We want a programmable building-block stunt car for our construction-toy range, made for us under contract at 30,000 kits a year. It's for children of eight and up. They build it without tools, drive it and write simple programs for it from a phone over Bluetooth, then pull it apart and build something else. So everything has to work with the blocks they own: 8 mm grid, pin holes 4.9 mm, cross axles 4.8 mm across with 1.8 mm arms, studs 4.8 mm across and 1.7 mm high. No pin should need more than 20 N to push in or pull out.

It has four wheels and should drive forwards and back and spin on the spot. The party trick is that you stand it upright on its tail by hand and it drives like that without falling over. I'd like at least 0.25 m/s on a flat floor, a 15 degree ramp, and 0.4 hours of mixed play on a charge. It charges from the micro-USB leads we already supply, and it needs places for two plug-in sensors. Built up, it has to stay within 190 mm long, 175 mm wide and 130 mm high on its wheels, and under 600 g.

Children will hold the wheels while it's running and twist them by hand, and neither may break the drive. It's for dry indoor use. It must pass EN 71 and EN IEC 62115, and nobody should get at the battery without a tool.

The designer's answer:

**What the spin asks of the drive**

The hardest regular duty is the spin on the spot, because the wheels have to be dragged sideways. I take the 600 g limit (5.9 N), a friction of 0.8 and a wheelbase of 96 mm. The scrubbing moment is then 0.8 × 5.9 × 0.048 = 0.227 N m. With a track of 116 mm, each side must push with 0.227 / 0.116 = 1.95 N, which on a 35 mm tyre is 0.068 N m. The 15 degree ramp needs only 5.9 × sin 15° × 0.035 / 2 = 0.027 N m a side.

A steered front axle with one drive motor can't spin on the spot. A motor at each wheel can, but four small cans held to 1.2 A draw 4.8 A, and a 350 mAh pack rated at 10 C gives 3.5 A. So I use two motors, one for each side, and gears that join both wheels of a side 1:1. Opposite speeds spin the car, and there is no steering joint.

The motor is a size 130 can: 10,000 rpm free, and 3.5 mN m when the board holds it to 1.2 A. I expect about 72 % of the torque to pass the inner gears and 55 % of that the open ones, 0.40 in all. The spin then needs a ratio of at least 0.068 / (0.0035 × 0.40) = 49. The speed target allows at most 147, since 0.25 m/s is 68 rpm on a 70 mm tyre. I settle on 97.2: 22/8 × 29/8 × 26/8 inside and 36/12 outside. That gives 0.13 N m a side at stall and 103 rpm free.

**Standing on its tail**

Active balancing would need a tilt sensor and a much quicker drive. A third support is simpler, so the wing's top edge is a skid. For this to work, the rear tyres must reach past everything behind their axle. The wing's back lies 27.9 mm behind the rear axle and the tyre's radius is 35 mm. With the wing's edge 81 mm above the axle line, the car leans back by about 5 degrees and stands on a base 78 mm long. The wheels are symmetrical about the axle line and most of the rest lies on the roof side of it, so the weight falls between tyres and wing.

The rear tyres are hollow TPE for grip. The front wheels are hard ABS, 63 mm across their cleats, and slide more easily in a spin. They turn at the same speed as the larger rear wheels, so on four wheels one pair always slips by about 10 %. That gives the look and the loose steering, but its drag on the drive has yet to be worked out. If it costs the 0.25 m/s, the two sizes must come closer.

**Gears on an 8 mm grid**

Open gears of 36 and 12 teeth at module 1 mesh at 24 mm, exactly three grid units. A row of 36-12-36-12-36 spans the wheelbase, and the child can see how it works.

Motors, cell and board go in one closed module whose outside follows the stud grid. Its studded face lies 3.9 mm below the axles. An inner gear of 26 teeth has a radius of about 8 mm, so it can't sit on an axle there. I put the output 12 mm above the front idler, where two 12-tooth gears mesh.

The module's body is 39.8 mm wide. Two motors end to end across it would take 67 mm. Side by side along the car, with their flats facing, they fit at 16.4 mm centres, but then the drive must turn a corner. A crown gear does that, followed by two spur stages. Crown and compound gears run on steel pins. Left and right gears share each pin and meet hub to hub, so the crown gears' thrusts cancel.

Acetal runs against nylon in nearly every mesh, and the inner gears are greased. The exception is the output's 12-tooth gear on the front idler, nylon on nylon and dry. That is the price of using one small gear everywhere, and I want it in the wear test.

A forced wheel would drive back through all of this. So the output gear is a cup with twelve detents, and the hub inside it has four spring arms. By estimate it slips at 0.09 to 0.11 N m. With the motor driving, that is 0.15 to 0.18 N m at the rear wheel, just above the stall torque. A hand on the wheel also works against the open gears' friction, and needs up to 0.11 × 3 / 0.55 = 0.6 N m, or 0.18 × 3 / 0.55 = 1.0 N m if the clutch runs dry. A held wheel is the board's job: it limits the current and cuts the motor after 0.5 s of stall.

**Frame and bearings**

Cross axles run in plain beam holes, as builders expect. Each gear of the row sits between an inner bearing and a 15-hole side beam; a bent beam holds the outer end of the output axle. The inner bearing is a blind hole in the module, too shallow for an axle to reach the cell or the board. The rear axle lies beyond the module's end, so it gets its own tail block, held by two pins 16 mm apart because one would let it swing. A strut outside the side beam brings the last rear bearing out to 43.1 mm from the car's middle, with the tyre's centre at 58 mm.

**Moulding**

At 30,000 kits, with many copies of each beam and pin in a kit, every plastic piece is injection moulded. Beams, panels, rims and the module's halves are ABS; pins, most axles and large gears are acetal. Only the four wheel axles are steel: drawn bar of the same cross section, cut to length, chamfered and deburred. Deep hollows have 0.6 degrees of draft, beams part through the waist of their holes, and slides form holes that run crosswise. The costly demand is accuracy: faces that grip studs and axles have only 0.03 to 0.07 mm of interference, so the tools must hold them to 0.015 mm, and so must the die that draws the bar for the wheel axles.

**Power and wiring**

Mixed play at 3 W for 0.4 h takes 1.2 Wh, and a 3.7 V, 350 mAh pouch holds 1.3 Wh. It stands on edge in the module's nose, in a pocket that leaves 0.7 mm for swelling. One board carries Bluetooth, two bridges, the charger, the key, the USB socket and two sensor ports with spring pins. A wire pair runs to each motor and a three-wire lead to the cell, all inside the module.

**Putting it together**

The factory lays key, board, cell, outputs, gears and motors into the shell from above, plugs in the cell last, and closes the lid with three screws. These are also the way in for repair. The child starts with the bumper's mounts on the nose, builds the gear train and frame of one side, then the panels that span the car and the other side. Roof and bumper follow, and tiles, mudguards and wheels come last.

**Check against the brief**

- Volume: 30,000 kits suits moulding throughout, and drawn bar for the wheel axles.
- Size: met. Length is 168 mm (limit 190) from rear tyre to bumper, width 156 mm (175) over the axle tips, height about 117 mm (130) to the wing.
- Mass: I estimate 475 to 525 g, of which the steel wheel axles are 29 g, under 600 g. To be weighed.
- Block sizes: met by the 8 mm grid, holes of 4.9 mm, axles of 4.8 mm with 1.8 mm arms, and studs of 4.8 × 1.7 mm.
- Pin force: about 10 N in and 13 N out by estimate; to be tested. That leaves out the axle pin, which has no softening window, and the short pin's stub, a 0.07 mm press fit. Both must be calculated, and eased if over 20 N.
- No tools: the child's joins are all pressed or snapped, but the force to push axles into the large gears and the module's outputs, 0.06 mm tight, isn't shown yet. It must be calculated too, and the fit eased if a child of eight can't manage it.
- Speed: to be tested. It is 0.38 m/s unloaded at the rear tyre, but only about 0.23 m/s at the rated load of 0.05 N m a side, so the flat floor must load the drive less than that, or the car needs a stronger motor. A lower ratio alone would give at most about 0.24 m/s at that load.
- Spin and ramp: torque met, 0.13 N m against 0.068 and 0.027. Grip is to be tested. The board also cuts a motor after 30 s above 0.6 A. The spin's 0.068 N m takes about 0.7 A, so that limit must be raised, or a long spin on a grippy floor will end early.
- Driving upright: it stands by geometry. A sudden stop while it drives belly first could tip it over, so the firmware ramps each change of speed, and a test must show how gently. Stops by the key, a lost link, a low cell or the board's overload cut-off have no ramp, and belong in that test; any that tips it needs one.
- Play time: to be tested. At an assumed average of 3 W the cell lasts 0.43 h. With both motors at rated load (1.08 A, 4 W) it falls to about 0.32 h. An average above 3.2 W calls for a larger cell.
- Held or twisted wheels: to be tested. The slip torque depends on grease and on moisture in the nylon. The clutch doesn't protect a wheel's axle, front or rear, when someone wrenches the wheel against the running motor. The 0.6 N m then puts about 70 MPa of shear into the cross, and acetal, which yields at about 40, would stay twisted. So the four wheel axles are steel, good for about 200 MPa against 115 with a dry clutch, which costs more and adds about 24 g. Before release the drive, whose gears and rims take up to 1.0 N m, must also have survived having its wheels wrenched by hand, even with the other wheel of that side held, which bypasses the clutch.
- Micro-USB socket and two sensor ports: provided. The charger and the Bluetooth controller are specified but not yet laid out on the board, and the firmware and phone app have still to be written. Without encoders, programmed moves are timed, so distances vary with charge and floor.
- EN 71 and EN IEC 62115: to be tested. Battery only with a tool: met, by the lid's three screws.

design.py (build123d, millimetres) builds the pieces and their assembly, and ends with product, the parts list, where each made piece names the folder of its shop programs. Its other words: bodies: what moves as one, the first standing still; joins: how the copies of a body hold; joints: a tree, each at 0 in the pose drawn; couples: gears, screws, belts and cables; followers: pushed along until they touch; rolls: how it runs on the floor; cables: drawn only; order: each copy with the way it comes from, and how far; show: about six seconds of the product at work; along: threaded on before the wire is fixed; yearly: how many are made in a year; spec: the ratings, loads, sizes and flows of such a product; drives: what moves each axis. Part 1 of 3:

FILE: design.py
"""Programmable building-block stunt car: four driven wheels, skid steering, standing on its rear tyres and wing.

Car coordinates: x forward, y left, z toward the roof, origin on the middle axle. STAND sets the car on its tail, as a hand does.
"""

import math
from functools import cache

from build123d import *


# ---- The 8 mm building-block system: pin hole, cross axle and stud mate with any kit of that standard
PITCH = 8
PLAY = 0.2  # between neighbours on the grid
BEAM_W, BEAM_T, THIN_T = 7.4, 7.8, 3.8
HOLE, CBORE, CBORE_H = 4.9, 6.2, 0.8
BOSS = 7.2  # round a pin hole
WEB_W, WEB_H = 5.0, 1.2  # core-outs between the holes of a beam
AXLE, ARM, AXLE_LEAD, AXLE_PIN_FLOOR = 4.8, 1.8, 0.4, 1.2
LEAD = 0.3  # lead-in chamfer on studs, hubs and bores
GRIP, AXLE_GRIP = 0.07, 0.03  # interference on studs and on axles: as in any such kit, the moulds, and the die that draws the steel axles, must hold these faces to 0.015, not the usual 0.1
PIN, PIN_BORE, COLLAR, COLLAR_FLAT, BEAD, PIN_SLOT, PIN_SLOT_L = 4.8, 3.2, 5.9, 2.55, 5.5, 1.0, 6.7
PIN_WINDOW, PIN_WINDOW_L = 1.8, 4.8  # the slot widens toward its root
PIN_RIBS, PIN_RIB_R = 4.99, 0.5  # across a pin's four friction ribs
SOCKET_W, SOCKET_L = 6.9, 7.0  # a pin hole in the side of a shell
STUD, STUD_H, STUD_BORE = 4.8, 1.7, 3.0  # bore 3.2 in the standard
PLATE_H, PLATE_ROOM, TUBE, TILE_GROOVE = 3.2, 2.0, 6.6, 0.3
PANEL_SKIN, RIB = 1.05, 1.2
BLEND, CORNER = 0.6, 1.0  # radii in a hollow: between wall and floor, and between wall and wall
BLOCK_R = 2  # corners of a square-ended connector
BUSH_WAIST, BUSH_FLANGE = 6.2, 1.0  # a half bush
GATE_WELL = 0.6  # a gate on a running face lies so deep
DRAFT = 0.6
SLOPE = math.tan(math.radians(DRAFT))
HALF = BEAM_T / 2

# ---- Outer gears and wheels
MODULE, BIG, SMALL = 1, 36, 12
IDLER_X = MODULE * (BIG + SMALL) // 2
WHEEL_X = 2 * IDLER_X
GEAR_RIM, GEAR_CROWN, GEAR_SPOKE, GEAR_BLEND = 14.6, 2.6, 1.6, 2
RIDGE_R, RIDGE_W = 16.9, 0.6  # round the middle of the big gear, on the floor of its tooth gaps
TYRE_R, TYRE_W, TYRE_WALL, TYRE_SHOULDER, TYRE_STRETCH = 35, 34, 2.1, 29, 0.4
LUGS, LUG_W, LUG_H, LUG_START, BAND_H, BAND_START = 18, 6.0, 1.3, 1.6, 0.7, 8
RIM_R, RIM_W, RIM_RIDGE, RIM_BORE, BEAD_W = 21.6, 26, 22.6, 19.6, 2.6
SPOKE_SUNK, SPOKE_SLOT = 3.2, (5.2, 16)  # behind the rim's lip; the ends of a broad spoke's slot
RIM_WINDOW = [(11.4, 1.7), (20, 5.9), (20, 14), (13.5, 15.3), (8, 5.9)]  # beside a forked spoke that lies along x
RIM_FORK = [(12.6, 0), (18.6, -2.9), (18.6, 2.9)]
WHEEL_R, WHEEL_EDGE, WHEEL_W, WHEEL_WALL = 31.6, 30, 21, 1.4  # over the cleats
BARREL_R, BARREL_EDGE, BARREL_W = 29.6, 28.4, 16.6
CLEATS, CLEAT_W, CLEAT_START, NOTCH, NOTCH_START = 6, 14.8, 1.5, 1.8, 3  # a notch parts each cleat from the barrel's lip
POCKET_R, WHEEL_HOLE_R, WHEEL_RING, WHEEL_RING_H = 20.4, 23.7, 11.8, 10
OUTER_WALLS, INNER_WALLS = (8.6, 10.8), (10.2, 12)  # heights of the cells' walls, at the cleat and at the hub
INNER_HUB = 13.5  # it stands proud of the walls, so that a wheel pushed home runs clear of the front strut
DISH_R, DISH_EDGE, DISH_DEPTH, DISH_WALL, DISH_HUB = 23.9, 2.4, 5.6, 1.3, (-9.0, -4.4)
DISC_R, DISC_T = 11.9, 1.6
TIP_COLLAR, TIP_COLLAR_L, TIP_GROOVE = 6.0, 1.8, 0.15
WHEEL_Y, FRONT_DISH_Y, REAR_DISH_Y, HUB_Y, TIP_Y = 58, 73.6, 75.4, 44.1, 78
FRONT_TURN = 40  # cleats against the axle's cross
FRONT_SET = {-1: 0, 1: -360 / BIG}  # the left front axle stands one tooth back

# ---- Body
FIN_L, FIN_TIP, FIN_LEAN, FIN_HEIGHTS = 20, 1.8, 10, (6.6, 5.5, 2.2)  # heights at root, middle and tip
FIN_ANGLES = {56: -30, 24: -133, -24: -57}  # by the place along the rail
RAIL_Z, SILL_Z, ROOF_Z, TAIL_X, NOSE_X = 40, 24, 64, -72, 72
GUARD = [(-28.1, 52.1), (-28.1, 75.9), (-61, 72), (-66, 67), (-53.5, 52.1)]  # rear mudguard in plan
GUARD_PINS, GUARD_EDGE = {-32: SOCKET_L, -48: SOCKET_L + PITCH}, -0.6
GUARD_BAYS = [(-35.4, -29.3, 59.1, 66.8), (-35.4, -29.3, 68, 70), (-35.4, -29.3, 71, 76), (-43.6, -36.6, 52, 76),  # x and y between the ribs under it
              (-51.5, -44.8, 67.1, 76), (-56.8, -53.2, 52, 76), (-66, -58, 52, 76)]
FLANK_STUDS = {8: (56, 64), 0: (48, 56), -8: (64,), -16: (48, 56), -24: (48,), -32: (48,), -40: (48,), -48: (56, 64), -56: (48, 56), -64: (48, 64)}  # heights under each tile
WING_TOP, WING_SHELF, WING_Z = 81, 66.4, 48
CAB_X, CAB_Z, ROOF_BEAM_Z = 28, 40, 60
DECK, BONNET, WINDSCREEN = (5, 11), (4, 9), (3, 5)  # units long and wide
BUMPER_TILT, TOW_ANGLE = 14, -80

# ---- Drive module. Its outside is on the stud grid
TAIL, STEP, NOSE = -39.9, 11.9, 59.9
BODY_Y, NOSE_Y, WALL = 19.9, 11.9, 1.3
FACE_Z, SPLIT_Z, TOP_Z = -3.9, 16, 28.1  # depth
FLOOR_Z, CEILING_Z = FACE_Z + WALL, TOP_Z - WALL
SHELL_BLEND = 0.4  # as much as the corner of the cell leaves
AXLE_HOLES = {-IDLER_X: BODY_Y, 0: BODY_Y, 16: NOSE_Y, IDLER_X: NOSE_Y, WHEEL_X: NOSE_Y}
AXLE_HOLE_L = 5.6  # blind, so that no axle can be pushed into the cell or the board
PIN_HOLES = {0: BODY_Y, 16: NOSE_Y, 32: NOSE_Y, 48: NOSE_Y}
KEY_X, KEY_D, KEY_GAP, SWITCH_TRAVEL = -13, 5.8, 0.3, 0.25  # the gap keeps the key off the switch at any tolerance
LAMP_Y, LAMP_L, LAMP_W = 7.3, 3.6, 1.1
USB_X, USB_L, USB_W, USB_H, USB_FLARE = -21.3, 7.5, 2.5, 6.5, 0.25  # micro-USB B; its flared mouth is 8.0 x 3.0
PORT_X, PORT_Y, PORT_L, PORT_W = -35.8, 12, 9.0, 3.8  # a sensor's plug is a brick that is pressed over the port's collar, as on two studs
CONTACTS_L, CONTACTS_W, CONTACT_PITCH, CONTACT_H = 8.2, 2.5, 2, 1  # the spring pins in a port's floor
FINE, PINION, CROWN, WHEEL, OUTPUT, SHIFT = 0.6, 8, 22, 29, 26, 0.4  # module and teeth
OUT_X, OUT_Z = IDLER_X, MODULE * SMALL  # the output lies over the front idler
MID_X = OUT_X - math.sqrt((FINE * (PINION + OUTPUT) / 2) ** 2 - (SPLIT_Z - OUT_Z) ** 2)
CROWN_X = MID_X - FINE * (PINION + WHEEL) / 2
RATIO = CROWN * WHEEL * OUTPUT / PINION**3 * BIG / SMALL  # 97.2 from motor to wheel
SHAFT, SHAFT_L, SHAFT_BORE, GEAR_IN, GEAR_OUT, END_PLAY = 2, 20, 2.12, 0.45, 8.4, 0.05
HUB_PLAY = 0.15  # from the middle to each gear's hub: room for the nylon crowns to swell
JOURNAL, JOURNAL_BORE, JOURNAL_RIB, JOURNAL_IN = 6.8, 7.0, (3.5, 5.15), 3.6
NOTCH_W, NOTCH_LEAN = 10.2, 4  # the shell's notch over each output, which a tongue of the lid fills
CLUTCH_Y, CLUTCH_T, CLUTCH_R, CLUTCH_ARM, DETENT, DETENTS, RAMP = 5.2, 4.0, 5.6, 1.1, 0.35, 12, 37
CLUTCH_LIFT, OUTPUT_FLOOR = 0.3, 4.5  # how far an arm gives as it slips; the floor of the cross socket
MOTOR_X, MOTOR_Y, MOTOR_D, MOTOR_FLATS, MOTOR_L, MOTOR_BOSS = -8.6, 8.2, 20.1, 15.1, 25, 6.15
MOTOR_TAIL, MOTOR_SHAFT, MOTOR_RPM, PINION_L = 2.3, 6, 10000, 3
MOTOR_SLIDE = 1.7  # a motor is laid in so far back, and pushed forward into mesh
SEAT_W, FRONT_SEAT, SADDLE = 8.8, (MOTOR_X, MOTOR_X + 1.5), (-31.7, -30.3)  # the two walls under a motor
FLAT_RIB, PAD_X, PAD_T = (-28, -13), sum(SADDLE) / 2, 1.1
TAB_X, TAB_Z = -32, 4
CELL_X, CELL_L, CELL_W, CELL_T, CELL_SWELL, CELL_HEADROOM = 28.1, 30, 25, 6, 0.7, 2
BOARD_Z, BOARD_T, BOARD_X, BOARD_Y = 3.7, 1.0, (-38.1, 10), 18
BOARD_NOTCH = (6, -2)  # corner of the bay in which the cell's lead comes up
BOARD_SCREWS = [(-29.5, 0), (-14, 14.7), (-14, -14.7)]
CASE_SCREWS = [(-37.5, 0, 180), (40, 8.2, 90), (40, -8.2, -90)]  # x, y, the way to the wall
SCREW, PILOT, SCREW_BOSS, WELL, WELL_Z = 2, 1.6, 4.6, 4.2, 26.1
MOTOR_PLUG, CELL_PLUG = (-4.6, 15), (5.4, 15.4)
MOTOR_WIRE, CELL_WIRE = 0.9, 1.0


# ---- Features that many pieces share
def turned(*points):
    """A solid of revolution about z, from (radius, z) corners."""
    with BuildPart() as part:
        with BuildSketch(Plane.XZ):
            with BuildLine():
                Polyline(*points, close=True)
            make_face()
        revolve(axis=Axis.Z)
    return part.part


def drafted(sketch, root, tip, draft=DRAFT):
    """A sketch that is symmetric across y, extruded from the height root to the height tip; it narrows on the way."""
    with BuildPart() as part:
        extrude(sketch, amount=abs(tip - root), taper=draft)
    middle = Axis((0, sketch.bounding_box().center().Y, 0), (1, 0, 0))
    return Pos(0, 0, root) * part.part.rotate(middle, 180 if tip < root else 0)


def both_ways(sketch, half=HALF):
    """The same up and down from the parting line at z = 0."""
    return [drafted(sketch, 0, half), drafted(sketch, 0, -half)]


def rib(x0, x1, y0, y1, root, tip, draft=DRAFT):
    """A drafted block that is full size at the height of its root."""
    with BuildSketch() as plan:
        with Locations(((x0 + x1) / 2, (y0 + y1) / 2)):
            Rectangle(abs(x1 - x0), abs(y1 - y0))
    return drafted(plan.sketch, root, tip, draft)


def pocket(sketch, mouth, floor, blend=BLEND, corner=CORNER):
    """The hollow that a core leaves: drafted from its mouth, rounded in every corner, and blended into its floor."""
    with BuildSketch() as plan:
        add(sketch)
        fillet(plan.vertices(), corner)
    way = (0, 0, math.copysign(1, floor - mouth))
    cores = []
    for face in plan.faces():
        with BuildPart() as core:
            extrude(face, amount=abs(floor - mouth), dir=way)
            draft(core.faces() - core.faces().filter_by(Axis.Z), Plane((0, 0, 0), z_dir=way), DRAFT)
            if blend:
                fillet(core.faces().sort_by(Axis((0, 0, 0), way))[-1].edges(), blend)
        cores.append(core.part)
    return Pos(0, 0, mouth) * Part(Compound(cores).wrapped)


def post(d, root, tip, draft=DRAFT):
    """A drafted round boss."""
    return turned((0, root), (d / 2, root), (d / 2 - math.tan(math.radians(draft)) * abs(tip - root), tip), (0, tip))


def footed(outer, floor, tip, inner=0):
    """A drafted boss or ring that stands on a floor and blends into it."""
    up = math.copysign(BLEND, tip - floor)
    lean = SLOPE * abs(tip - floor)
    with BuildPart() as part:
        with BuildSketch(Plane.XZ) as section:
            with BuildLine():
                bore = [(inner + lean, tip), (inner, floor), (inner - 2 * BLEND, floor), (inner - 2 * BLEND, floor - up)] if inner else [(0, tip), (0, floor - up)]
                Polyline((outer + 2 * BLEND, floor - up), (outer + 2 * BLEND, floor), (outer, floor), (outer - lean, tip), *bore, close=True)
            make_face()
            fillet([v for v in section.vertices() if abs(v.Y - floor) < 0.01 and inner - 0.01 < v.X < outer + 0.01], BLEND)
        revolve(axis=Axis.Z)
    return part.part


@cache
def pin_hole(half=HALF):
    """Pin hole along z, counterbored at both ends and narrowest in the middle."""
    z = half - CBORE_H
    side = [(HOLE / 2 + SLOPE * z, z), (CBORE / 2 - 0.05, z), (CBORE / 2, half + 0.1), (0, half + 0.1)]
    return turned(*[(r, -h) for r, h in side[::-1]], (HOLE / 2, 0), *side)


@cache
def socket_bore(length=SOCKET_L):
    """Pin hole from a mouth at z = 0 toward +z; the pin's bead springs out behind its end."""
    end = length + 0.3
    return turned((0, -1), (CBORE / 2, -1), (CBORE / 2 - 0.05, CBORE_H), (HOLE / 2 + SLOPE * (end - CBORE_H), CBORE_H), (HOLE / 2, end), (0, end))


def side_bore(x, y, z, length=SOCKET_L):
    """A socket bore with its mouth at (x, y, z), running toward y = 0."""
    return Plane((x, y, z), x_dir=(1, 0, 0), z_dir=(0, -math.copysign(1, y), 0)) * socket_bore(length)


@cache
def cross(d=AXLE, arm=ARM):
    with BuildSketch() as section:
        Rectangle(d + 1, arm)
        Rectangle(arm, d + 1)
        Circle(d / 2, mode=Mode.INTERSECT)
    return section.sketch


@cache
def cross_hole(low=-HALF, high=HALF, waist=0, grip=AXLE_GRIP):
    """Cross hole along z that grips an axle at its waist, with a lasting 17 MPa in the wall of a bush."""
    with BuildPart() as part:
        for end in (low, high):
            if end != waist:
                wider = 2 * SLOPE * abs(end - waist) - grip
                add(drafted(cross(AXLE + wider, ARM + wider), end, waist))
    return part.part


def cross_shaft(root, tip):
    """A length of cross axle along x, chamfered all round its tip, flanks too."""
    shoulder = tip - math.copysign(AXLE_LEAD, tip - root)
    with BuildPart() as part:
        extrude(Plane.YZ.offset(root) * cross(), amount=shoulder - root, dir=(1, 0, 0))
        loft([Plane.YZ.offset(shoulder) * cross(), Plane.YZ.offset(tip) * cross(AXLE - 2 * AXLE_LEAD, ARM - 2 * AXLE_LEAD)], ruled=True)
    return part.part


@cache
def stud(bore=0):
    """A stud on z = 0, with a lead-in round its top."""
    return turned((bore / 2, 0), (STUD / 2, 0), (STUD / 2, STUD_H - LEAD), (STUD / 2 - LEAD, STUD_H), (bore / 2, STUD_H))


def teeth(count, module, shift=0.0, addendum=0.9):
    """Outline of an involute gear of 20 degrees with a tooth on +x; each tooth is 0.1 module thin for backlash."""
    angle = math.radians(20)
    pitch = module * count / 2
    base, tip, root = pitch * math.cos(angle), pitch + module * (addendum + shift), pitch - module * (1.25 - shift)
    involute = lambda a: math.tan(a) - a
    half = lambda r: (math.pi / 2 + 2 * shift * math.tan(angle) - 0.1) / count + involute(angle) - involute(math.acos(min(base / r, 1)))
    start, step = max(base, root), 2 * math.pi / count
    flank = (start, (start + tip) / 2, tip)
    with BuildSketch() as outline:
        with BuildLine():
            for k in range(count):
                at = lambda r, a: (r * math.cos(k * step + a), r * math.sin(k * step + a))
                for way in (-1, 1):
                    ThreePointArc(*[at(r, way * half(r)) for r in flank])
                    if root < base:
                        Line(at(root, way * half(root)), at(base, way * half(base)))
                ThreePointArc(at(tip, -half(tip)), at(tip, 0), at(tip, half(tip)))
                ThreePointArc(at(root, half(root)), at(root, step / 2), at(root, step - half(root)))
        make_face()
    return outline.sketch


@cache
def core_out():
    """The hourglass pockets on both faces of a beam, between a hole at the origin and the next along x."""
    with BuildPart() as part:
        for way in (1, -1):
            add(rib(PITCH / 4, 3 * PITCH / 4, -WEB_W / 2, WEB_W / 2, way * HALF, way * (HALF - WEB_H), 3))
            with Locations((0, 0), (PITCH, 0)):
                add(post(BEAM_W, way * (HALF - WEB_H), way * HALF, 3), mode=Mode.SUBTRACT)
    return part.part


def core_outs(holes):
    return [Pos(x, y) * core_out() for x, y in holes if (x + PITCH, y) in holes]


def beam(count, crosses=(), thick=BEAM_T, rows=1, corner=BEAM_W / 2):
    """A beam along x with its first hole at the origin; the holes numbered in crosses take an axle."""
    holes = [(i * PITCH, j * PITCH) for j in range(rows) for i in range(count)]
    length, width = (count - 1) * PITCH + BEAM_W, (rows - 1) * PITCH + BEAM_W
    with BuildSketch() as plan:
        with Locations(((length - BEAM_W) / 2, (width - BEAM_W) / 2)):
            if count == 1:
                Circle(BEAM_W / 2)
            elif 2 * corner == width:
                SlotOverall(length, width)
            else:
                RectangleRounded(length, width, corner)
    with BuildPart() as part:
        add(both_ways(plan.sketch, thick / 2))
        if rows > 1:
            with Locations(*[((i + 0.5) * PITCH, PITCH / 2) for i in range(count - 1)]):
                add([post(3, way * HALF, way * RIB / 2, 2) for way in (1, -1)], mode=Mode.SUBTRACT)
        elif count > 1 and thick == BEAM_T:
            add(core_outs(holes), mode=Mode.SUBTRACT)
        for k, hole in enumerate(holes):
            with Locations(hole):
                if k in crosses:
                    add(cross_hole(-thick / 2, thick / 2), mode=Mode.SUBTRACT)
                else:
                    add(pin_hole(thick / 2), mode=Mode.SUBTRACT)
    return part.part


# ---- Beams
def make_beam_15():
    return beam(15)


def make_beam_13():
    return beam(13)


def make_beam_9():
    return beam(9)


def make_bent_beam():
    """Three holes along the sill, and a leg down to the output axle."""
    holes, leg = [(i * PITCH, 0) for i in range(3)], SILL_Z - OUT_Z
    with BuildSketch() as plan:
        with Locations(holes[1]):
            SlotCenterToCenter(2 * PITCH, BEAM_W)
        with Locations((0, -leg / 2)):
            SlotCenterToCenter(leg, BEAM_W, rotation=90)
        fillet(plan.vertices().sort_by_distance((BEAM_W / 2, -BEAM_W / 2))[0], CORNER)
    with BuildPart() as part:
        extrude(plan.sketch, amount=HALF, taper=DRAFT)
        mirror(about=Plane.XY)
        add(core_outs(holes), mode=Mode.SUBTRACT)
        add([rib(-WEB_W / 2, WEB_W / 2, CBORE / 2 + RIB - leg, -CBORE / 2 - RIB, way * HALF, way * RIB / 2, 2) for way in (1, -1)], mode=Mode.SUBTRACT)
        with Locations(*holes, (0, -leg)):
            add(pin_hole(), mode=Mode.SUBTRACT)
    return part.part


EYE_BEAM, EYE_LINK = 9, 2  # holes before the eye


def eye(count):
    """The place of the crosswise hole that follows so many holes."""
    return Location((count * PITCH, 0, 0), (90, 0, 0))


def eye_beam(count, crosses=()):
    """A beam, and on a thin web an eye whose hole runs crosswise."""
    x = count * PITCH
    with BuildPart() as part:
        add(beam(count, crosses))
        add([rib(x - PITCH + CBORE / 2 + 0.1, x, -RIB / 2, RIB / 2, 0, way * (BEAM_W / 2 - 0.1)) for way in (1, -1)])
        with Locations(eye(count)):
            Cylinder(BEAM_W / 2, BEAM_T)
            add(pin_hole(), mode=Mode.SUBTRACT)
    return part.part


def make_eye_beam():
    return eye_beam(EYE_BEAM)


def make_eye_link():
    return eye_beam(EYE_LINK, crosses=(0,))


def make_beam_5():
    return beam(5)


def make_beam_3():
    return beam(3)


def make_thin_beam():
    return beam(3, thick=THIN_T, corner=CORNER)


def make_tow_link():
    """Two tubes, side by side on a thin web."""
    with BuildPart() as part:
        add([rib(CBORE / 2, PITCH - CBORE / 2, -RIB / 2, RIB / 2, 0, face) for face in (HALF, -HALF)])
        with Locations((0, 0), (PITCH, 0)):
            add(beam(1))
    return part.part


def make_barrel():
    return beam(1)


def make_double_beam():
    return beam(4, rows=2)


def make_post_8():
    return beam(8, crosses=(0,))


def make_post_6():
    return beam(6, crosses=(0,))


def make_connector_4():
    return beam(4, crosses=(0, 3), corner=BLOCK_R)


def make_connector_2():
    return beam(2, crosses=(0,), corner=BLOCK_R)


def make_link_4():
    return beam(4, crosses=(0, 3))


def make_link_3():
    return beam(3, crosses=(0, 2))


def make_thin_link():
    return beam(3, crosses=(0, 2), thick=THIN_T)


def make_link_2():
    return beam(2, crosses=(0,))


H_HOLES = [Location((0, y, 0), (0, 90, 0)) for y in (-PITCH, 0, PITCH)]


def make_h_beam():
    """Two short beams and a web whose three holes run crosswise."""
    with BuildPart() as part:
        add(rib(-HALF, HALF, -1.7 * PITCH, 1.7 * PITCH, 0, HALF))
        add(rib(-HALF, HALF, -1.7 * PITCH, 1.7 * PITCH, 0, -HALF))
        with Locations((0, 2 * PITCH), (0, -2 * PITCH)):
            add(pin_hole(), mode=Mode.SUBTRACT)
        with Locations((-PITCH, 2 * PITCH), (-PITCH, -2 * PITCH)):
            add(beam(3))
        with Locations(*H_HOLES):
            add(pin_hole(), mode=Mode.SUBTRACT)
        with GridLocations(3.4, 21.2, 2, 2):
            with Locations((0, 0, HALF), (0, 0, -HALF)):
                Box(1.8, 3.2, 1.4, mode=Mode.SUBTRACT)
    return part.part


FRAME_HOLES = [Plane((x, PITCH + HALF, 0), x_dir=(1, 0, 0), z_dir=(0, -1, 0)) for x in (-PITCH / 2, PITCH / 2)]


def make_cab_frame():
    """Side of the cab; two holes in its top bar take the roof's pins."""
    holes = [(x, -PITCH) for x in (-12, -4, 4, 12)]
    with BuildSketch() as plan:
        with Locations((0, 0.1)):
            RectangleRounded(3 * PITCH + BEAM_W, 2 * PITCH + BEAM_W + 0.2, BEAM_W / 2)
    with BuildPart() as part:
        add(both_ways(plan.sketch))
        for face in (HALF, -HALF):
            add(rib(-8.3, 8.3, -4.3, PITCH + HALF - SOCKET_L + 0.1, face, 0), mode=Mode.SUBTRACT)
        add(core_outs(holes), mode=Mode.SUBTRACT)
        with Locations(*holes, *[(x, y) for x in (-12, 12) for y in (0, PITCH)]):
            add(pin_hole(), mode=Mode.SUBTRACT)
        with Locations(*FRAME_HOLES):
            add(socket_bore(), mode=Mode.SUBTRACT)
    return part.part


def make_bumper_beam():
    """Three holes, and a cross stub at each end: a short one inboard, a long one outboard."""
    with BuildPart() as part:
        add(beam(3))
        add(cross_shaft(-CBORE / 2 - 0.05, PLAY / 2 - PITCH))
        add(cross_shaft(2 * PITCH + CBORE / 2 + 0.05, 3.5 * PITCH - PLAY / 2))
    return part.part


# ---- Pins and axles, all along x
def pin_end(layers, window=True):
    """From a pin's collar along +x: a shank with four friction ribs, and a bead on each half of its tip.

    The bead is ramped both ways, and a window softens the halves, so that a child can take the kit apart: in at about 10 N, out at about 13 N, bending each half by 1.4 %.
    """
    end, aside = layers * PITCH, (BEAD - PIN) / 2
    bead = turned((0, end - 0.89), (PIN / 2 - 0.29, end - 0.89), (PIN / 2, end - 0.6), (PIN / 2, end - 0.55), (PIN / 2 - aside, end - 0.1), (0, end - 0.1))
    with BuildPart() as part:
        add(turned((0, 0), (COLLAR / 2, 0), (COLLAR / 2, CBORE_H), (PIN / 2, CBORE_H), (PIN / 2, end - 0.7), (PIN / 2 - 0.4, end - 0.2), (0, end - 0.2)), rotation=(0, 90, 0))
        with BuildSketch(Plane.YZ.offset(CBORE_H)):
            with PolarLocations(PIN_RIBS / 2 - PIN_RIB_R, 4, start_angle=45):
                Circle(PIN_RIB_R)
        extrude(amount=end - 0.58 - CBORE_H)
        for y in (aside, -aside):
            add(Location((0, y, 0), (0, 90, 0)) * bead)
        with BuildSketch():
            with Locations((end, 0)):
                SlotOverall(2 * PIN_SLOT_L, PIN_SLOT)
            if window:
                with Locations((end - PIN_SLOT_L - 0.1 + PIN_WINDOW_L / 2, 0)):
                    SlotOverall(PIN_WINDOW_L, PIN_WINDOW)
            if layers > 1:  # a second slot lets the ribs give in the middle beam
                with Locations((4.4, 0)):
                    SlotOverall(6.2, PIN_SLOT)
        extrude(amount=HALF, both=True, mode=Mode.SUBTRACT)
    return part.part


def pin_bore(back, front):
    """The hollow of a pin, drafted from its tip at x = back toward x = front."""
    return Rot(0, 90, 0) * turned((0, back), (PIN_BORE / 2, back), (PIN_BORE / 2 - SLOPE * abs(front - back), front), (0, front))


def collar_flat():
    """A flat on a pin's collar keeps the gate's mark off the counterbore."""
    return Solid.make_box(2 * CBORE_H, 1, COLLAR, Plane((-CBORE_H, COLLAR_FLAT, -COLLAR / 2)))


def friction_pin(back):
    with BuildPart() as part:
        add(pin_end(1))
        add(pin_end(back), rotation=(0, 0, 180))
        add([pin_bore(-back * PITCH, 0), pin_bore(PITCH, 0), collar_flat()], mode=Mode.SUBTRACT)
    return part.part


def make_pin():
    return friction_pin(1)


def make_long_pin():
    return friction_pin(2)


def make_short_pin():
    """A friction pin toward -x, and toward +x a stub that is pressed into a thin beam."""
    r = (HOLE + GRIP) / 2
    with BuildPart() as part:
        add(pin_end(1), rotation=(0, 0, 180))
        add(turned((0, 0), (COLLAR / 2, 0), (COLLAR / 2, CBORE_H), (r, CBORE_H), (r, THIN_T - LEAD), (r - LEAD, THIN_T), (0, THIN_T)), rotation=(0, 90, 0))
        add([pin_bore(-PITCH, 0), pin_bore(THIN_T, 0), collar_flat()], mode=Mode.SUBTRACT)
    return part.part


def make_stud_pin():
    """A friction pin toward -x with a stud on its collar: it takes a tile."""
    with BuildPart() as part:
        add(pin_end(1), rotation=(0, 0, 180))
        add(stud(), rotation=(0, 90, 0))
        add(pin_bore(-PITCH, 0), mode=Mode.SUBTRACT)
    return part.part


def axle(units):
    half = (units * PITCH - PLAY) / 2
    with BuildPart() as part:
        add([cross_shaft(0, half), cross_shaft(0, -half)])
    return part.part


def make_axle_3():
    return axle(3)


def make_axle_4():
    return axle(4)


def make_axle_5():
    return axle(5)


def make_axle_8():
    return axle(8)


def make_axle_9():
    return axle(9)


def make_axle_pin():
    """A friction pin toward -x and three units of cross axle toward +x. It has no window, so that it holds a fin's setting."""
    with BuildPart() as part:
        add(pin_end(1, window=False), rotation=(0, 0, 180))
        add(cross_shaft(0, 3 * PITCH - PLAY / 2))
        add(pin_bore(-PITCH, -AXLE_PIN_FLOOR), mode=Mode.SUBTRACT)
    return part.part


def make_bush():
    with BuildPart() as part:
        add([post(BOSS, 0, face) for face in (HALF, -HALF)])
        add(cross_hole(), mode=Mode.SUBTRACT)
    return part.part


def grooved_bore(length):
    return Rot(0, 90, 0) * cross_hole(-length / 2, length / 2)


def grooved(outer, waist, length, flange, ramp):
    """A ring along x with a groove round its middle, and a cross hole."""
    side = [(waist / 2, length / 2 - flange - ramp), (outer / 2, length / 2 - flange), (outer / 2, length / 2), (0, length / 2)]
    with BuildPart() as part:
        add(turned(*[(r, -z) for r, z in side[::-1]], *side), rotation=(0, 90, 0))
        add(grooved_bore(length), mode=Mode.SUBTRACT)
    return part.part


def make_half_bush():
    return grooved(BOSS, BUSH_WAIST, THIN_T, BUSH_FLANGE, (BOSS - BUSH_WAIST) / 2)


def make_collar():
    """It keeps the centre disc on the axle's tip."""
    return grooved(TIP_COLLAR, TIP_COLLAR - 2 * TIP_GROOVE, TIP_COLLAR_L, TIP_COLLAR_L / 3, TIP_GROOVE)


# ---- Outer gears and wheels, all about z
def double_bevel(count, bore):
    """Blank of a gear that is full height in the middle and bevelled toward both faces."""
    r = MODULE * count / 2
    side = [(r + 1.2, GEAR_CROWN / 2), (r + 0.3, GEAR_CROWN / 2 + 0.5), (r - 0.8, HALF), (bore and bore + SLOPE * HALF, HALF)]
    return turned(*[(x, -z) for x, z in side[::-1]], *side, (bore, 0))


def make_big_gear():
    with BuildSketch() as axle_bar:
        RectangleRounded(BOSS, 25, 2.6)
    with BuildSketch() as pin_bar:
        SlotCenterToCenter(2 * PITCH, BEAM_T)
    with BuildSketch() as windows:  # the four spokes blend into a step inside the rim
        Circle(GEAR_RIM - 0.2)
        Rectangle(2 * GEAR_RIM, GEAR_SPOKE, mode=Mode.SUBTRACT)
        Rectangle(GEAR_SPOKE, 2 * GEAR_RIM, mode=Mode.SUBTRACT)
        fillet(windows.vertices(), GEAR_BLEND)
    with BuildPart() as part:
        extrude(teeth(BIG, MODULE), amount=HALF, both=True, dir=(0, 0, 1))
        add(double_bevel(BIG, GEAR_RIM), mode=Mode.INTERSECT)
        add(turned((GEAR_RIM + 1, -RIDGE_W / 2), (RIDGE_R, -RIDGE_W / 2), (RIDGE_R, RIDGE_W / 2), (GEAR_RIM + 1, RIDGE_W / 2)))
        with BuildSketch():
            Circle(GEAR_RIM + 0.5)
            add(windows.sketch, mode=Mode.SUBTRACT)
        extrude(amount=2.8, both=True)
        add(both_ways(axle_bar.sketch))
        add(both_ways(pin_bar.sketch))
        with GridLocations(0, PITCH, 1, 3):
            add(cross_hole(grip=2 * AXLE_GRIP), mode=Mode.SUBTRACT)  # the gear alone keeps a wheel's axle in the frame
        with GridLocations(2 * PITCH, 0, 2, 1):
            add(pin_hole(), mode=Mode.SUBTRACT)
    return part.part


SMALL_GATE = (2.2, 2.2)


def make_small_gear():
    with BuildPart() as part:
        extrude(teeth(SMALL, MODULE), amount=HALF, both=True, dir=(0, 0, 1))
        add(double_bevel(SMALL, 0), mode=Mode.INTERSECT)
        with Locations(SMALL_GATE):
            add(post(2.2, HALF, HALF - GATE_WELL, 10), mode=Mode.SUBTRACT)
        add(cross_hole(), mode=Mode.SUBTRACT)
    return part.part


def crowned(top, edge, half, z):
    """Radius at z of a tread that is an arc from top in the middle to edge at z = half."""
    radius = (half**2 + (top - edge) ** 2) / (2 * (top - edge))
    return top - radius + math.sqrt(radius**2 - z**2)


def make_tyre():
    """A hollow balloon tyre: a raised band on each shoulder, and long lugs that reach the middle in turn. Both end in a ramp, over which the mould strips."""
    half, seat = TYRE_W / 2, RIM_R - TYRE_STRETCH
    tread = lambda z, under: (crowned(TYRE_R, TYRE_SHOULDER + 0.4, half, z) - under, z)
    band, inner, foot, brow = LUG_H - BAND_H, LUG_H + TYRE_WALL, LUG_START - 0.8, LUG_START + 0.8
    with BuildPart() as lug:
        with BuildSketch(Plane.XZ):
            with BuildLine():
                ThreePointArc(tread(brow, 0), tread(half / 2, 0), tread(half - 0.4, 0))
                Line(tread(half - 0.4, 0), tread(half - 0.4, 1.6))
                ThreePointArc(tread(half - 0.4, 1.6), tread(half / 2, 1.6), tread(foot, 1.6))
                Line(tread(foot, 1.6), tread(brow, 0))
            make_face()
        revolve(axis=Axis.Z)
        with BuildSketch(Plane.YZ):
            with Locations((0, foot + 0.5 + half)):
                RectangleRounded(LUG_W, 2 * half, 1.6)
        extrude(amount=TYRE_R + 1, mode=Mode.INTERSECT)
    with BuildPart() as part:
        with BuildSketch(Plane.XZ):
            with BuildLine():
                ThreePointArc(tread(-BAND_START, LUG_H), tread(0, LUG_H), tread(BAND_START, LUG_H))
                ThreePointArc(tread(-13.6, inner + 0.2), tread(0, inner), tread(13.6, inner + 0.2))
                for s in (1, -1):
                    Line(tread(s * BAND_START, LUG_H), tread(s * (BAND_START + BAND_H), band))
                    ThreePointArc(tread(s * (BAND_START + BAND_H), band), tread(s * 13, band), tread(s * half, band))
                    Polyline(tread(s * half, band), (DISH_R + 1.0, s * half), (DISH_R + 0.5, s * 14.4), (seat - 0.02, s * RIM_W / 2), (seat + 0.04, s * (RIM_W / 2 - BEAD_W)),
                             (RIM_RIDGE, s * (RIM_W / 2 - BEAD_W)), (26, s * 12.6), tread(s * 13.6, inner + 0.2))
            make_face()
        revolve(axis=Axis.Z)
        with PolarLocations(0, LUGS):
            add(lug.part)
        with PolarLocations(0, LUGS, start_angle=180 / LUGS):
            add(lug.part, rotation=(180, 0, 0))
    return part.part


RIM_FACE = SPOKE_SUNK - RIM_W / 2
RIM_WAIST = RIM_FACE + HALF


def make_rim():
    """The tyre's beads sit on both sides of a ridge. Three broad and three forked spokes, one beam thick, lie sunk behind the lip that faces the car, at -z."""
    half, ridge, back = RIM_W / 2, RIM_W / 2 - BEAD_W, RIM_FACE + BEAM_T
    hub = REAR_DISH_Y + DISH_HUB[0] - 0.1 - WHEEL_Y
    with BuildSketch() as window:
        Polygon(*RIM_WINDOW, align=None)
        Circle(RIM_BORE - 0.2, mode=Mode.INTERSECT)
    with BuildSketch() as fork:
        Polygon(*RIM_FORK, align=None)
    with BuildPart() as opening:  # what lies round one forked spoke, from its face to the waist
        add(pocket(window.sketch, 0, HALF, 0, 2))
        mirror(about=Plane.XZ)
        add(pocket(fork.sketch, 0, HALF, 0, 0.3))
    with BuildSketch() as slot:
        with Locations((sum(SPOKE_SLOT) / 2, 0)):
            SlotOverall(SPOKE_SLOT[1] - SPOKE_SLOT[0], HOLE)
    with BuildPart() as part:
        add(turned((RIM_RIDGE, 0), (RIM_RIDGE - 0.3, ridge), (RIM_R + 0.04, ridge), (RIM_R - 0.02, half), (RIM_BORE + 0.6, half), (RIM_BORE + 0.3, back), (0, back),
                   (0, RIM_FACE), (RIM_BORE - 0.05, RIM_FACE), (RIM_BORE, -half), (RIM_R - 0.02, -half), (RIM_R + 0.04, -ridge), (RIM_RIDGE - 0.3, -ridge)))
        add(post(BOSS + 0.2, back, hub))
        with PolarLocations(0, 3, start_angle=30):
            add([Pos(0, 0, RIM_FACE) * opening.part, Location((0, 0, back), (180, 0, 0)) * opening.part, Pos(PITCH, 0, RIM_WAIST) * pin_hole()], mode=Mode.SUBTRACT)
        with PolarLocations(0, 3, start_angle=90):
            add(drafted(slot.sketch, RIM_FACE, back - WHEEL_WALL), mode=Mode.SUBTRACT)
            add(rib(SPOKE_SLOT[1] + RIB, RIM_BORE + 0.1, -2.7, 2.7, back, RIM_FACE + WHEEL_WALL), mode=Mode.SUBTRACT)  # cored from behind
        add(cross_hole(RIM_FACE, hub, RIM_WAIST), mode=Mode.SUBTRACT)
    return part.part


def wedge(width, start):
    """The gap along x between two cleats of this width, from the radius start outward."""
    angle = math.radians(180 / CLEATS)
    side = lambda x: x * math.tan(angle) - width / 2 / math.cos(angle)
    with BuildSketch() as plan:
        Polygon((start, -side(start)), (WHEEL_R + 3, -side(WHEEL_R + 3)), (WHEEL_R + 3, side(WHEEL_R + 3)), (start, side(start)), align=None)
    return plan.sketch


def cleat_row(foot, top):
    """Half a front wheel, with a cleat on +x: a star of hollow arms that end in the cleats, and between them deep cells under the barrel's lips. Its walls rise from foot to top toward the hub."""
    half, lip, web = WHEEL_W / 2, BARREL_W / 2, WHEEL_WALL / 2
    cleat = lambda z: (crowned(WHEEL_R, WHEEL_EDGE, half, z), z)
    barrel = lambda z: (crowned(BARREL_R, BARREL_EDGE, lip, z), z)
    inside, width = BARREL_EDGE - RIB, CLEAT_W - 2 * SLOPE * (top - CLEAT_START)
    between_cleats = PolarLocations(0, CLEATS, start_angle=180 / CLEATS).locations
    with BuildPart() as ring:
        with BuildSketch(Plane.XZ) as section:
            with BuildLine():
                ThreePointArc(barrel(CLEAT_START), barrel(lip / 2), barrel(lip))
                Polyline(barrel(lip), (inside, lip), (inside - 0.1, web), (inside - 1, web), (inside - 1, 0), (barrel(CLEAT_START)[0], 0), barrel(CLEAT_START))
            make_face()
            fillet(section.vertices().sort_by_distance((inside, web))[0], BLEND)
        revolve(axis=Axis.Z)
        with PolarLocations(0, CLEATS):
            add(rib(POCKET_R, WHEEL_R, -CLEAT_W / 2 - NOTCH, CLEAT_W / 2 + NOTCH, half, NOTCH_START), mode=Mode.SUBTRACT)
    with BuildSketch() as star:
        Circle(WHEEL_EDGE - RIB)
        with Locations(*between_cleats):
            add(wedge(width - 2 * RIB, POCKET_R - RIB), mode=Mode.SUBTRACT)
    with BuildPart() as part:
        with BuildSketch(Plane.XZ):
            with BuildLine():
                ThreePointArc(cleat(CLEAT_START), cleat(half / 2), cleat(half))
                Polyline(cleat(half), (WHEEL_EDGE - RIB - 0.2, half), (WHEEL_EDGE - RIB - 0.3, foot), (POCKET_R, top), (0, top), (0, 0), (barrel(CLEAT_START)[0], 0), barrel(CLEAT_START), cleat(CLEAT_START))
            make_face()
        revolve(axis=Axis.Z)
        with Locations(*between_cleats):
            add(pocket(wedge(width, POCKET_R), top, web), mode=Mode.SUBTRACT)
        add(ring.part)
        add(pocket(star.sketch, top, web), mode=Mode.SUBTRACT)
    return part.part


def make_front_wheel():
    """A hard wheel: two rows of cleats, each between those of the other, stand proud of a crowned barrel. A pin hole lies under each outer cleat."""
    web, boss = WHEEL_WALL / 2, BEAM_T - WHEEL_WALL / 2
    hub = (-INNER_HUB, FRONT_DISH_Y + DISH_HUB[0] - 0.1 - WHEEL_Y)  # its inner end stays off the bush by the height of the gate's mark
    with BuildPart() as part:
        add(Rot(0, 0, FRONT_TURN) * cleat_row(*OUTER_WALLS))
        add(Rot(0, 0, FRONT_TURN + 180 / CLEATS) * Rot(180, 0, 0) * cleat_row(*INNER_WALLS))
        add([footed(BOSS / 2 + 0.1, math.copysign(web, end), end) for end in hub])
        add(footed(WHEEL_RING, -web, -WHEEL_RING_H, WHEEL_RING - WHEEL_WALL))
        with PolarLocations(0, 4, start_angle=45):
            add(rib(3, WHEEL_RING - 0.5, -RIB / 2, RIB / 2, 0, 1 - WHEEL_RING_H))
        with PolarLocations(WHEEL_HOLE_R, CLEATS, start_angle=FRONT_TURN):
            add(post(BOSS, 0, boss))
            add(rib(HOLE / 2, WHEEL_EDGE - 0.5 - WHEEL_HOLE_R, -RIB / 2, RIB / 2, 0, boss - 0.5))
            add(turned((0, -1), (HOLE / 2, -1), (HOLE / 2, 0), (HOLE / 2 + SLOPE * boss, boss), (0, boss)), mode=Mode.SUBTRACT)
        add(cross_hole(*hub), mode=Mode.SUBTRACT)
    return part.part


def make_dish():
    """Hollow side out; the face of its rim is z = 0."""
    back = lambda r: (r, -crowned(DISH_EDGE + DISH_DEPTH, DISH_EDGE, DISH_R, r))
    front = lambda r: (r, back(r)[1] + DISH_WALL)
    hub, lip = BOSS / 2, DISH_R - 1.5
    with BuildPart() as part:
        with BuildSketch(Plane.XZ):
            with BuildLine():
                ThreePointArc(back(hub), back(DISH_R / 2), back(DISH_R))
                Polyline(back(DISH_R), (DISH_R, -0.3), (DISH_R - 0.3, 0), (lip + 0.2, 0), front(lip))
                ThreePointArc(front(lip), front(DISH_R / 2), front(hub))
                Polyline(front(hub), (hub, DISH_HUB[1]), (0, DISH_HUB[1]), (0, DISH_HUB[0]), (hub, DISH_HUB[0]), back(hub))
            make_face()
        revolve(axis=Axis.Z)
        add(cross_hole(*DISH_HUB, sum(DISH_HUB) / 2), mode=Mode.SUBTRACT)
    return part.part


def make_disc():
    """Centre disc; its face is z = 0."""
    foot = DISH_HUB[1] + 0.1
    with BuildPart() as part:
        add(turned((0, -DISC_T), (DISC_R, -DISC_T), (DISC_R, -0.3), (DISC_R - 0.3, 0), (0, 0)))
        add(post(BOSS, -DISC_T, foot))
        add(cross_hole(foot, 0, -DISC_T / 2), mode=Mode.SUBTRACT)
    return part.part


# ---- Plates and tiles; the underside is z = 0
def grid(nx, ny):
    return [((i - (nx - 1) / 2) * PITCH, (j - (ny - 1) / 2) * PITCH) for i in range(nx) for j in range(ny)]


def plate(nx, ny, studs):
    """Walls, and pins or tubes between the studs below, grip them. A tile has no studs, and a groove for the fingernail."""
    x, y, foot = (nx * PITCH - PLAY) / 2, (ny * PITCH - PLAY) / 2, 0 if studs else TILE_GROOVE
    with BuildPart() as part:
        add(rib(-x, x, -y, y, foot, PLATE_H))
        if foot:
            Box(2 * (x - foot), 2 * (y - foot), foot, align=(Align.CENTER, Align.CENTER, Align.MIN))
        with BuildSketch():
            Rectangle((nx - 1) * PITCH + STUD - GRIP, (ny - 1) * PITCH + STUD - GRIP)
            with Locations(*grid(nx - 1, 1)):
                Circle((TUBE if ny > 1 else PITCH - STUD + GRIP) / 2, mode=Mode.SUBTRACT)
                if ny > 1:
                    Circle((STUD - GRIP) / 2)
        extrude(amount=PLATE_ROOM, mode=Mode.SUBTRACT)
        if studs:
            with Locations(*[(sx, sy, PLATE_H) for sx, sy in studs]):
                add(stud())
    return part.part


def make_tile_3():
    return plate(3, 1, [])


def make_tile_2():
    return plate(2, 1, [])


def make_square_tile():
    return plate(2, 2, [])


def make_plate_2():
    return plate(2, 1, grid(2, 1))


def make_bumper_plate():
    return plate(8, 2, grid(8, 2))


def make_jumper():
    """Its studs stand half a pitch off the grid."""
    return plate(7, 1, grid(6, 1))


HINGE_TOP = PITCH / 2


def make_hinge_plate():
    """A plate of two studs with a pin hole along y under the first."""
    under = HINGE_TOP - PLATE_H
    with BuildPart() as barrel:
        with BuildSketch(Plane.XZ):
            Circle(BEAM_W / 2)
            Rectangle(BEAM_W, under, align=(Align.CENTER, Align.MIN))
        extrude(amount=HALF, both=True)
        add(rib(-HALF, HALF, -HALF, HALF, under, -HALF), mode=Mode.INTERSECT)
    with BuildPart() as part:
        add([rib(-HALF, PITCH + HALF, -HALF, HALF, under, HINGE_TOP), barrel.part])
        with Locations((PITCH, 0, under)):
            Box(STUD - GRIP, STUD - GRIP, 2 * PLATE_ROOM, mode=Mode.SUBTRACT)
        with Locations((0, 0, HINGE_TOP), (PITCH, 0, HINGE_TOP)):
            add(stud())
        add(pin_hole(), rotation=(90, 0, 0), mode=Mode.SUBTRACT)
    return part.part


# ---- Body panels
def panel_bores(long, wide, side):
    return [side_bore(x, side * (wide * PITCH - PLAY) / 2, 0) for x in ((-12, 12) if long == 4 else (-PITCH, PITCH))]


def panel(long, wide, strakes=True):
    """A hollow, ribbed panel with two pin holes in each side and raised strakes on its face."""
    x, y, rim, under = (long * PITCH - PLAY) / 2, (wide * PITCH - PLAY) / 2, -BEAM_W / 2, HALF - PANEL_SKIN
    bores, ribs = panel_bores(long, wide, 1) + panel_bores(long, wide, -1), (wide - 1) // 2 - 1
    with BuildSketch() as bays:
        Rectangle(2 * (x - RIB), 2 * (y - RIB))
        with Locations(*[(bore.center().X, math.copysign(y, bore.center().Y)) for bore in bores]):
            Rectangle(SOCKET_W, 2 * SOCKET_L, mode=Mode.SUBTRACT)
        with GridLocations(0, 2 * PITCH, 1, ribs):
            Rectangle(2 * x, 0.9, mode=Mode.SUBTRACT)
    with BuildPart() as part:
        add(rib(-x, x, -y, y, rim, HALF))
        chamfer(part.edges().group_by(Axis.Z)[-1], 0.4)
        add([pocket(bays.sketch, rim, under), *bores], mode=Mode.SUBTRACT)
        if strakes:
            with GridLocations(0, 2 * PITCH, 1, ribs):
                add(rib(3 - x, x - 3, -1.5, 1.5, HALF, HALF + 0.5))
    return part.part


def make_deck_panel():
    return panel(*DECK)


def make_bonnet():
    return panel(*BONNET)


def make_windscreen():
    return panel(*WINDSCREEN, strakes=False)


WING_ROOT = (7 * PITCH - PLAY) / 2
WING_RIBS = (WING_ROOT - SOCKET_L + RIB / 2, WING_ROOT + SOCKET_L)  # gussets


def wing_bores(side):
    return [side_bore(x, side * WING_ROOT, 0) for x in (0, PITCH)]


def make_wing():
    """A fairing panel, and the tail skid. It lies along x from its lower pins, with its back at +z. Its root, seven units wide with two pin holes in each side."""
    y, top, shelf = (11 * PITCH - PLAY) / 2, WING_TOP - WING_Z, WING_SHELF - WING_Z
    rim, under, step = -BEAM_W / 2, HALF - PANEL_SKIN, 1.5 * PITCH + PLAY
    with BuildSketch() as plan:
        with Locations((step, 0)):
            Rectangle(top - step, 2 * y, align=(Align.MIN, Align.CENTER))
        with Locations((rim, 0)):
            Rectangle(step - rim, 2 * WING_ROOT, align=(Align.MIN, Align.CENTER))
        fillet([v for v in plan.vertices() if abs(v.X - step) < 0.01 and abs(v.Y) < y - 1], CORNER)
    with BuildSketch() as bays:  # a shelf crosses the wing, with four gussets beyond it; the bays are open toward tip and sides
        with Locations((shelf + RIB / 2, 0)):
            Rectangle(top, 3 * y, align=(Align.MIN, Align.CENTER))
        with Locations((shelf - RIB / 2, 0)):
            Rectangle(shelf - RIB / 2 - PITCH - SOCKET_W / 2, 3 * y, align=(Align.MAX, Align.CENTER))
            Rectangle(shelf - RIB / 2 - rim - PANEL_SKIN, 2 * (WING_ROOT - SOCKET_L), align=(Align.MAX, Align.CENTER))
        with Locations(*[(PITCH, side * at) for at in WING_RIBS for side in (1, -1)]):
            Rectangle(2 * top, RIB, align=(Align.MIN, Align.CENTER), mode=Mode.SUBTRACT)
    with BuildPart() as part:
        add(drafted(plan.sketch, under, rim))
        add(pocket(bays.sketch, rim, under), mode=Mode.SUBTRACT)
        split(bisect_by=Plane((top - 1, 0, under - BLEND), z_dir=(-0.45, 0, 1)))
        extrude(Pos(0, 0, under) * plan.sketch, amount=PANEL_SKIN)
        add(wing_bores(1) + wing_bores(-1), mode=Mode.SUBTRACT)
    return part.part


def guard_bores(side):
    return [Plane((x, side * GUARD[0][1], 0), x_dir=(1, 0, 0), z_dir=(0, side, 0)) * socket_bore(length) for x, length in GUARD_PINS.items()]


def guard_body(inset, top):
    """The mudguard's plan, drafted up to top, with a broad bevel along its outer edge."""
    edge = (Vector(*GUARD[2]) - Vector(*GUARD[1])).normalized()
    normal = (Vector(edge.Y, -edge.X, 0) * 0.6 + Vector(0, 0, 0.8)).normalized()
    with BuildPart() as part:
        with BuildSketch(Plane.XY.offset(GUARD_EDGE)):
            Polygon(*GUARD, align=None)
            if inset:
                offset(amount=-inset, kind=Kind.INTERSECTION)
        extrude(amount=top - GUARD_EDGE, taper=DRAFT)
        split(bisect_by=Plane(Vector(*GUARD[1], GUARD_EDGE + 1.2) - normal * inset, z_dir=normal), keep=Keep.BOTTOM)
    return part.part


def guard_shell():
    """A ribbed fairing over the rear tyre, in car coordinates about its pins."""
    inner, hollow = GUARD[0][1], guard_body(RIB, HALF - PANEL_SKIN)
    with BuildPart() as part:
        add(guard_body(0, HALF))
        for corners in GUARD_BAYS:
            with BuildPart(mode=Mode.SUBTRACT) as bay:
                add(rib(*corners, GUARD_EDGE - 1, HALF))
                add(hollow, mode=Mode.INTERSECT)
                fillet(bay.edges() - bay.edges().group_by(Axis.Z)[0], BLEND)
        for x, length in GUARD_PINS.items():
            add(rib(x - SOCKET_W / 2, x + SOCKET_W / 2, inner, inner + length, GUARD_EDGE, -SOCKET_W / 2))
    return part.part


def make_left_mudguard():
    with BuildPart() as part:
        add(guard_shell())
        add(guard_bores(1), mode=Mode.SUBTRACT)
    return part.part


def make_right_mudguard():
    with BuildPart() as part:
        add(mirror(guard_shell(), Plane.XZ, mode=Mode.PRIVATE))
        add(guard_bores(-1), mode=Mode.SUBTRACT)
    return part.part


def make_fin():
    """The outer blade of a mudguard, along x: a wedge with flat, leaning flanks and a sloping back. It is cored from its flat side at -z."""
    r, nose = BEAM_W / 2 - 0.1, FIN_L - FIN_TIP
    back = [(x, height - HALF) for x, height in zip((0, FIN_L / 2, FIN_L), FIN_HEIGHTS)]
    with BuildPart() as part:
        with BuildSketch(Plane.XY.offset(-HALF)):
            with BuildLine():
                Polyline((nose, FIN_TIP), (0, r), (0, -r), (nose, -FIN_TIP))
                TangentArc((nose, -FIN_TIP), (nose, FIN_TIP), tangent=(nose, r - FIN_TIP))
            make_face()
        extrude(amount=FIN_HEIGHTS[0], taper=FIN_LEAN)
        with BuildSketch(Plane.XZ):
            with BuildLine():
                ThreePointArc(*back)
                Polyline(back[-1], (FIN_L, HALF), (0, HALF), back[0])
            make_face()
        extrude(amount=BEAM_W, both=True, mode=Mode.SUBTRACT)
        add(post(BEAM_W, -HALF, HALF))
        with BuildSketch(Plane.XY.offset(-HALF)):
            Polygon((4.2, -1.6), (11, -0.7), (11, 0.7), (4.2, 1.6), align=None)
        extrude(amount=3.2, taper=2, mode=Mode.SUBTRACT)
        add(cross_hole(), mode=Mode.SUBTRACT)
    return part.part

def make_roof_lamp():
    """A domed lens on a hollow peg; its shoulder is z = 0."""
    with BuildPart() as part:
        with BuildSketch(Plane.XZ):
            with BuildLine():
                Polyline((3.3, 0.6), (3.3, 0), (HOLE / 2 + 0.06, 0), (HOLE / 2 + 0.035, -2.4), (HOLE / 2 - 0.2, -2.8), (1.3, -2.8), (1.3, 0), (0, 0.5), (0, 2.0))
                ThreePointArc((0, 2.0), (1.8, 1.65), (3.3, 0.6))
            make_face()
        revolve(axis=Axis.Z)
    return part.part


BLOCK_H = BODY_Y - 0.1
BLOCK_HOLES, SPACER_HOLES = (0, SILL_Z, RAIL_Z), (SILL_Z,)


def tail_box(rear, front, holes):
    """A box that is open toward the middle of the car, with holes at the given heights; y is the height."""
    top = holes[-1] + PITCH / 2
    with BuildSketch() as hollow:
        Polygon((rear + RIB, FACE_Z + RIB), (front - RIB, FACE_Z + RIB), (front - RIB, top - RIB), (rear + RIB, top - RIB), align=None)
    with BuildSketch() as bays:  # between the bars that carry the holes
        add(hollow.sketch)
        offset(amount=-SLOPE * (BLOCK_H - SOCKET_L), kind=Kind.INTERSECTION)
        with Locations(*[(0, y) for y in holes]):
            Rectangle(SOCKET_W, SOCKET_W, mode=Mode.SUBTRACT)
    with BuildPart() as part:
        add(rib(rear, front, FACE_Z, top, 0, BLOCK_H))
        add([pocket(hollow.sketch, 0, BLOCK_H - SOCKET_L, 0), pocket(bays.sketch, BLOCK_H - SOCKET_L, BLOCK_H - RIB)], mode=Mode.SUBTRACT)
        with Locations(*[Location((0, y, BLOCK_H), (180, 0, 0)) for y in holes]):
            add(socket_bore(), mode=Mode.SUBTRACT)
    return part.part


def make_tail_block():
    """The rear axle's inner bearing. Two pins, in the sill and in the rail, keep it from swinging."""
    return tail_box(PLAY / 2 - PITCH, PITCH - PLAY / 2, BLOCK_HOLES)


def make_tail_spacer():
    """It fills the gap between the right tail block and the bumper."""
    return tail_box(-HALF, PITCH - PLAY / 2, SPACER_HOLES)


# ---- Drive module, in car coordinates
def case(inset, root, tip):
    """The module's outline, full size at the split."""
    return [rib(TAIL + inset, STEP - inset, inset - BODY_Y, BODY_Y - inset, root, tip), rib(0, NOSE - inset, inset - NOSE_Y, NOSE_Y - inset, root, tip)]


def case_inside():
    with BuildSketch() as plan:
        for end, y in ((STEP, BODY_Y), (NOSE, NOSE_Y)):
            with Locations(((TAIL + end) / 2, 0)):
                Rectangle(end - TAIL - 2 * WALL, 2 * (y - WALL))
    return plan.sketch


def across(x, z, d, y0, y1):
    """A cylinder along y."""
    return Plane((x, 0, z), x_dir=(1, 0, 0), z_dir=(0, 1, 0)) * turned((0, y0), (d / 2, y0), (d / 2, y1), (0, y1))


def screw_boss(root, tip, size=SCREW_BOSS):
    """A boss that is run into the wall on its +x side."""
    with BuildSketch() as plan:
        Circle(size / 2)
        Rectangle(3, size, align=(Align.MIN, Align.CENTER))
    return drafted(plan.sketch, root, tip)


CASE_PLACES = [Location((x, y, 0), a) for x, y, a in CASE_SCREWS]


def screw_bosses(root, tip, size=SCREW_BOSS):
    with BuildPart() as part:
        with Locations(*CASE_PLACES):
            add(screw_boss(root, tip, size))
        split(bisect_by=Plane.YZ.offset(TAIL + WALL / 2))
    return part.part


def gear_seats(root):
    """What both halves have: pillars with a lead-in for the two gear pins, the inner bearing rib of each output, and the front wall of each motor."""
    inner, mouth = GEAR_OUT + END_PLAY - SLOPE * abs(SPLIT_Z - root), GEAR_OUT + END_PLAY + LEAD
    with BuildPart() as part:
        for s in (1, -1):
            add(rib(CROWN_X - 2.2, CROWN_X + 2.2, s * inner, s * 11.4, root, SPLIT_Z))
            add(rib(MID_X - 2.2, MID_X + 2.2, s * inner, s * (NOSE_Y - 0.5), root, SPLIT_Z))
        add(rib(CROWN_X - 4, MID_X + 4, -mouth, mouth, SPLIT_Z, SPLIT_Z + math.copysign(2 * LEAD, root - SPLIT_Z), 45), mode=Mode.SUBTRACT)
        for s in (1, -1):
            add(rib(OUT_X - 4.9, OUT_X + 4.9, s * JOURNAL_RIB[0], s * JOURNAL_RIB[1], root, OUT_Z))
            add(rib(*FRONT_SEAT, s * (MOTOR_Y - SEAT_W / 2), s * (MOTOR_Y + SEAT_W / 2), root, SPLIT_Z))
    return part.part


def journal_seats():
    return [across(OUT_X, OUT_Z, JOURNAL_BORE, s * (JOURNAL_IN - 0.3), s * (NOSE_Y + 1)) for s in (1, -1)]


def on_motors(d, x0, x1):
    """A cylinder on the axis of each motor."""
    return [Location((0, s * MOTOR_Y, SPLIT_Z), (0, 90, 0)) * turned((0, x0), (d / 2, x0), (d / 2, x1), (0, x1)) for s in (1, -1)]


def shaft_seats():
    """Half of each lies in the shell and half in the lid: the gear pins, the outputs and the motors' front bosses."""
    gear_pins = [across(x, SPLIT_Z, SHAFT + 0.02, -SHAFT_L / 2 - 0.1, SHAFT_L / 2 + 0.1) for x in (CROWN_X, MID_X)]
    return gear_pins + journal_seats() + on_motors(MOTOR_BOSS + 0.05, *FRONT_SEAT)


def shell_bores(side):
    return [side_bore(x, side * y, 0, AXLE_HOLE_L) for x, y in AXLE_HOLES.items()]


def lid_bores(side):
    return [side_bore(x, side * y, SILL_Z) for x, y in PIN_HOLES.items()]


def output_notch(play=0.0):
    return rib(OUT_X - NOTCH_W / 2 + play, OUT_X + NOTCH_W / 2 - play, -NOSE_Y - 1, NOSE_Y + 1, SPLIT_Z, OUT_Z, NOTCH_LEAN)


HOLLOW_STUDS = [(x, y) for x in range(52, -12, -PITCH) for y in range(-16, 24, PITCH) if abs(y) < (NOSE_Y if x > STEP - 4 else BODY_Y)]
SOLID_STUDS = [(x, y) for x in (-12, -20) for y in (-16, 16)] + [(-28, y) for y in range(-16, 24, PITCH)] + [(-36, 0)]


def axle_boss(x, y, root):
    """Round a blind axle hole in the wall at y. Its gable leaves room for the clipped pins of the board's sockets."""
    top = SOCKET_W / 2
    with BuildPart() as part:
        add(rib(x - 4.2, x + 4.2, y - math.copysign(SOCKET_L + 0.4, y), y - math.copysign(0.5, y), root, top))
        for way in (1, -1):
            split(bisect_by=Plane((x + way * 1.5, 0, top), z_dir=(way, 0, 1)), keep=Keep.BOTTOM)
    return part.part


def cell_pocket(root):
    """Flat walls up to the split, on both faces of the pouch and across its tail, with a slot for its lead."""
    half = (CELL_T + CELL_SWELL) / 2
    with BuildPart() as part:
        add(rib(CELL_X - 1.5, CELL_X - 0.1, -half - 0.5, half + 0.5, root, SPLIT_Z))
        for s in (1, -1):
            add(rib(CELL_X - 0.5, NOSE - 0.5, s * half, s * (half + 1.5), root, SPLIT_Z))
            add([rib(x - 0.65, x + 0.65, s * (half + 0.5), s * (NOSE_Y - 0.5), root, 8) for x in (34, 55)])
            add(rib(OUT_X, OUT_X + 5, s * (JOURNAL_IN - 0.35), s * 6, SPLIT_Z, OUT_Z), mode=Mode.SUBTRACT)  # for the lid's bearing rib
        add(rib(CELL_X - 2, CELL_X + 1, -0.8, 0.8, SPLIT_Z, -1), mode=Mode.SUBTRACT)
        add(rib(CELL_X - 0.3 - LEAD, NOSE + 1, -half - 0.2 - LEAD, half + 0.2 + LEAD, SPLIT_Z, SPLIT_Z - 2 * LEAD, 45), mode=Mode.SUBTRACT)
    return part.part
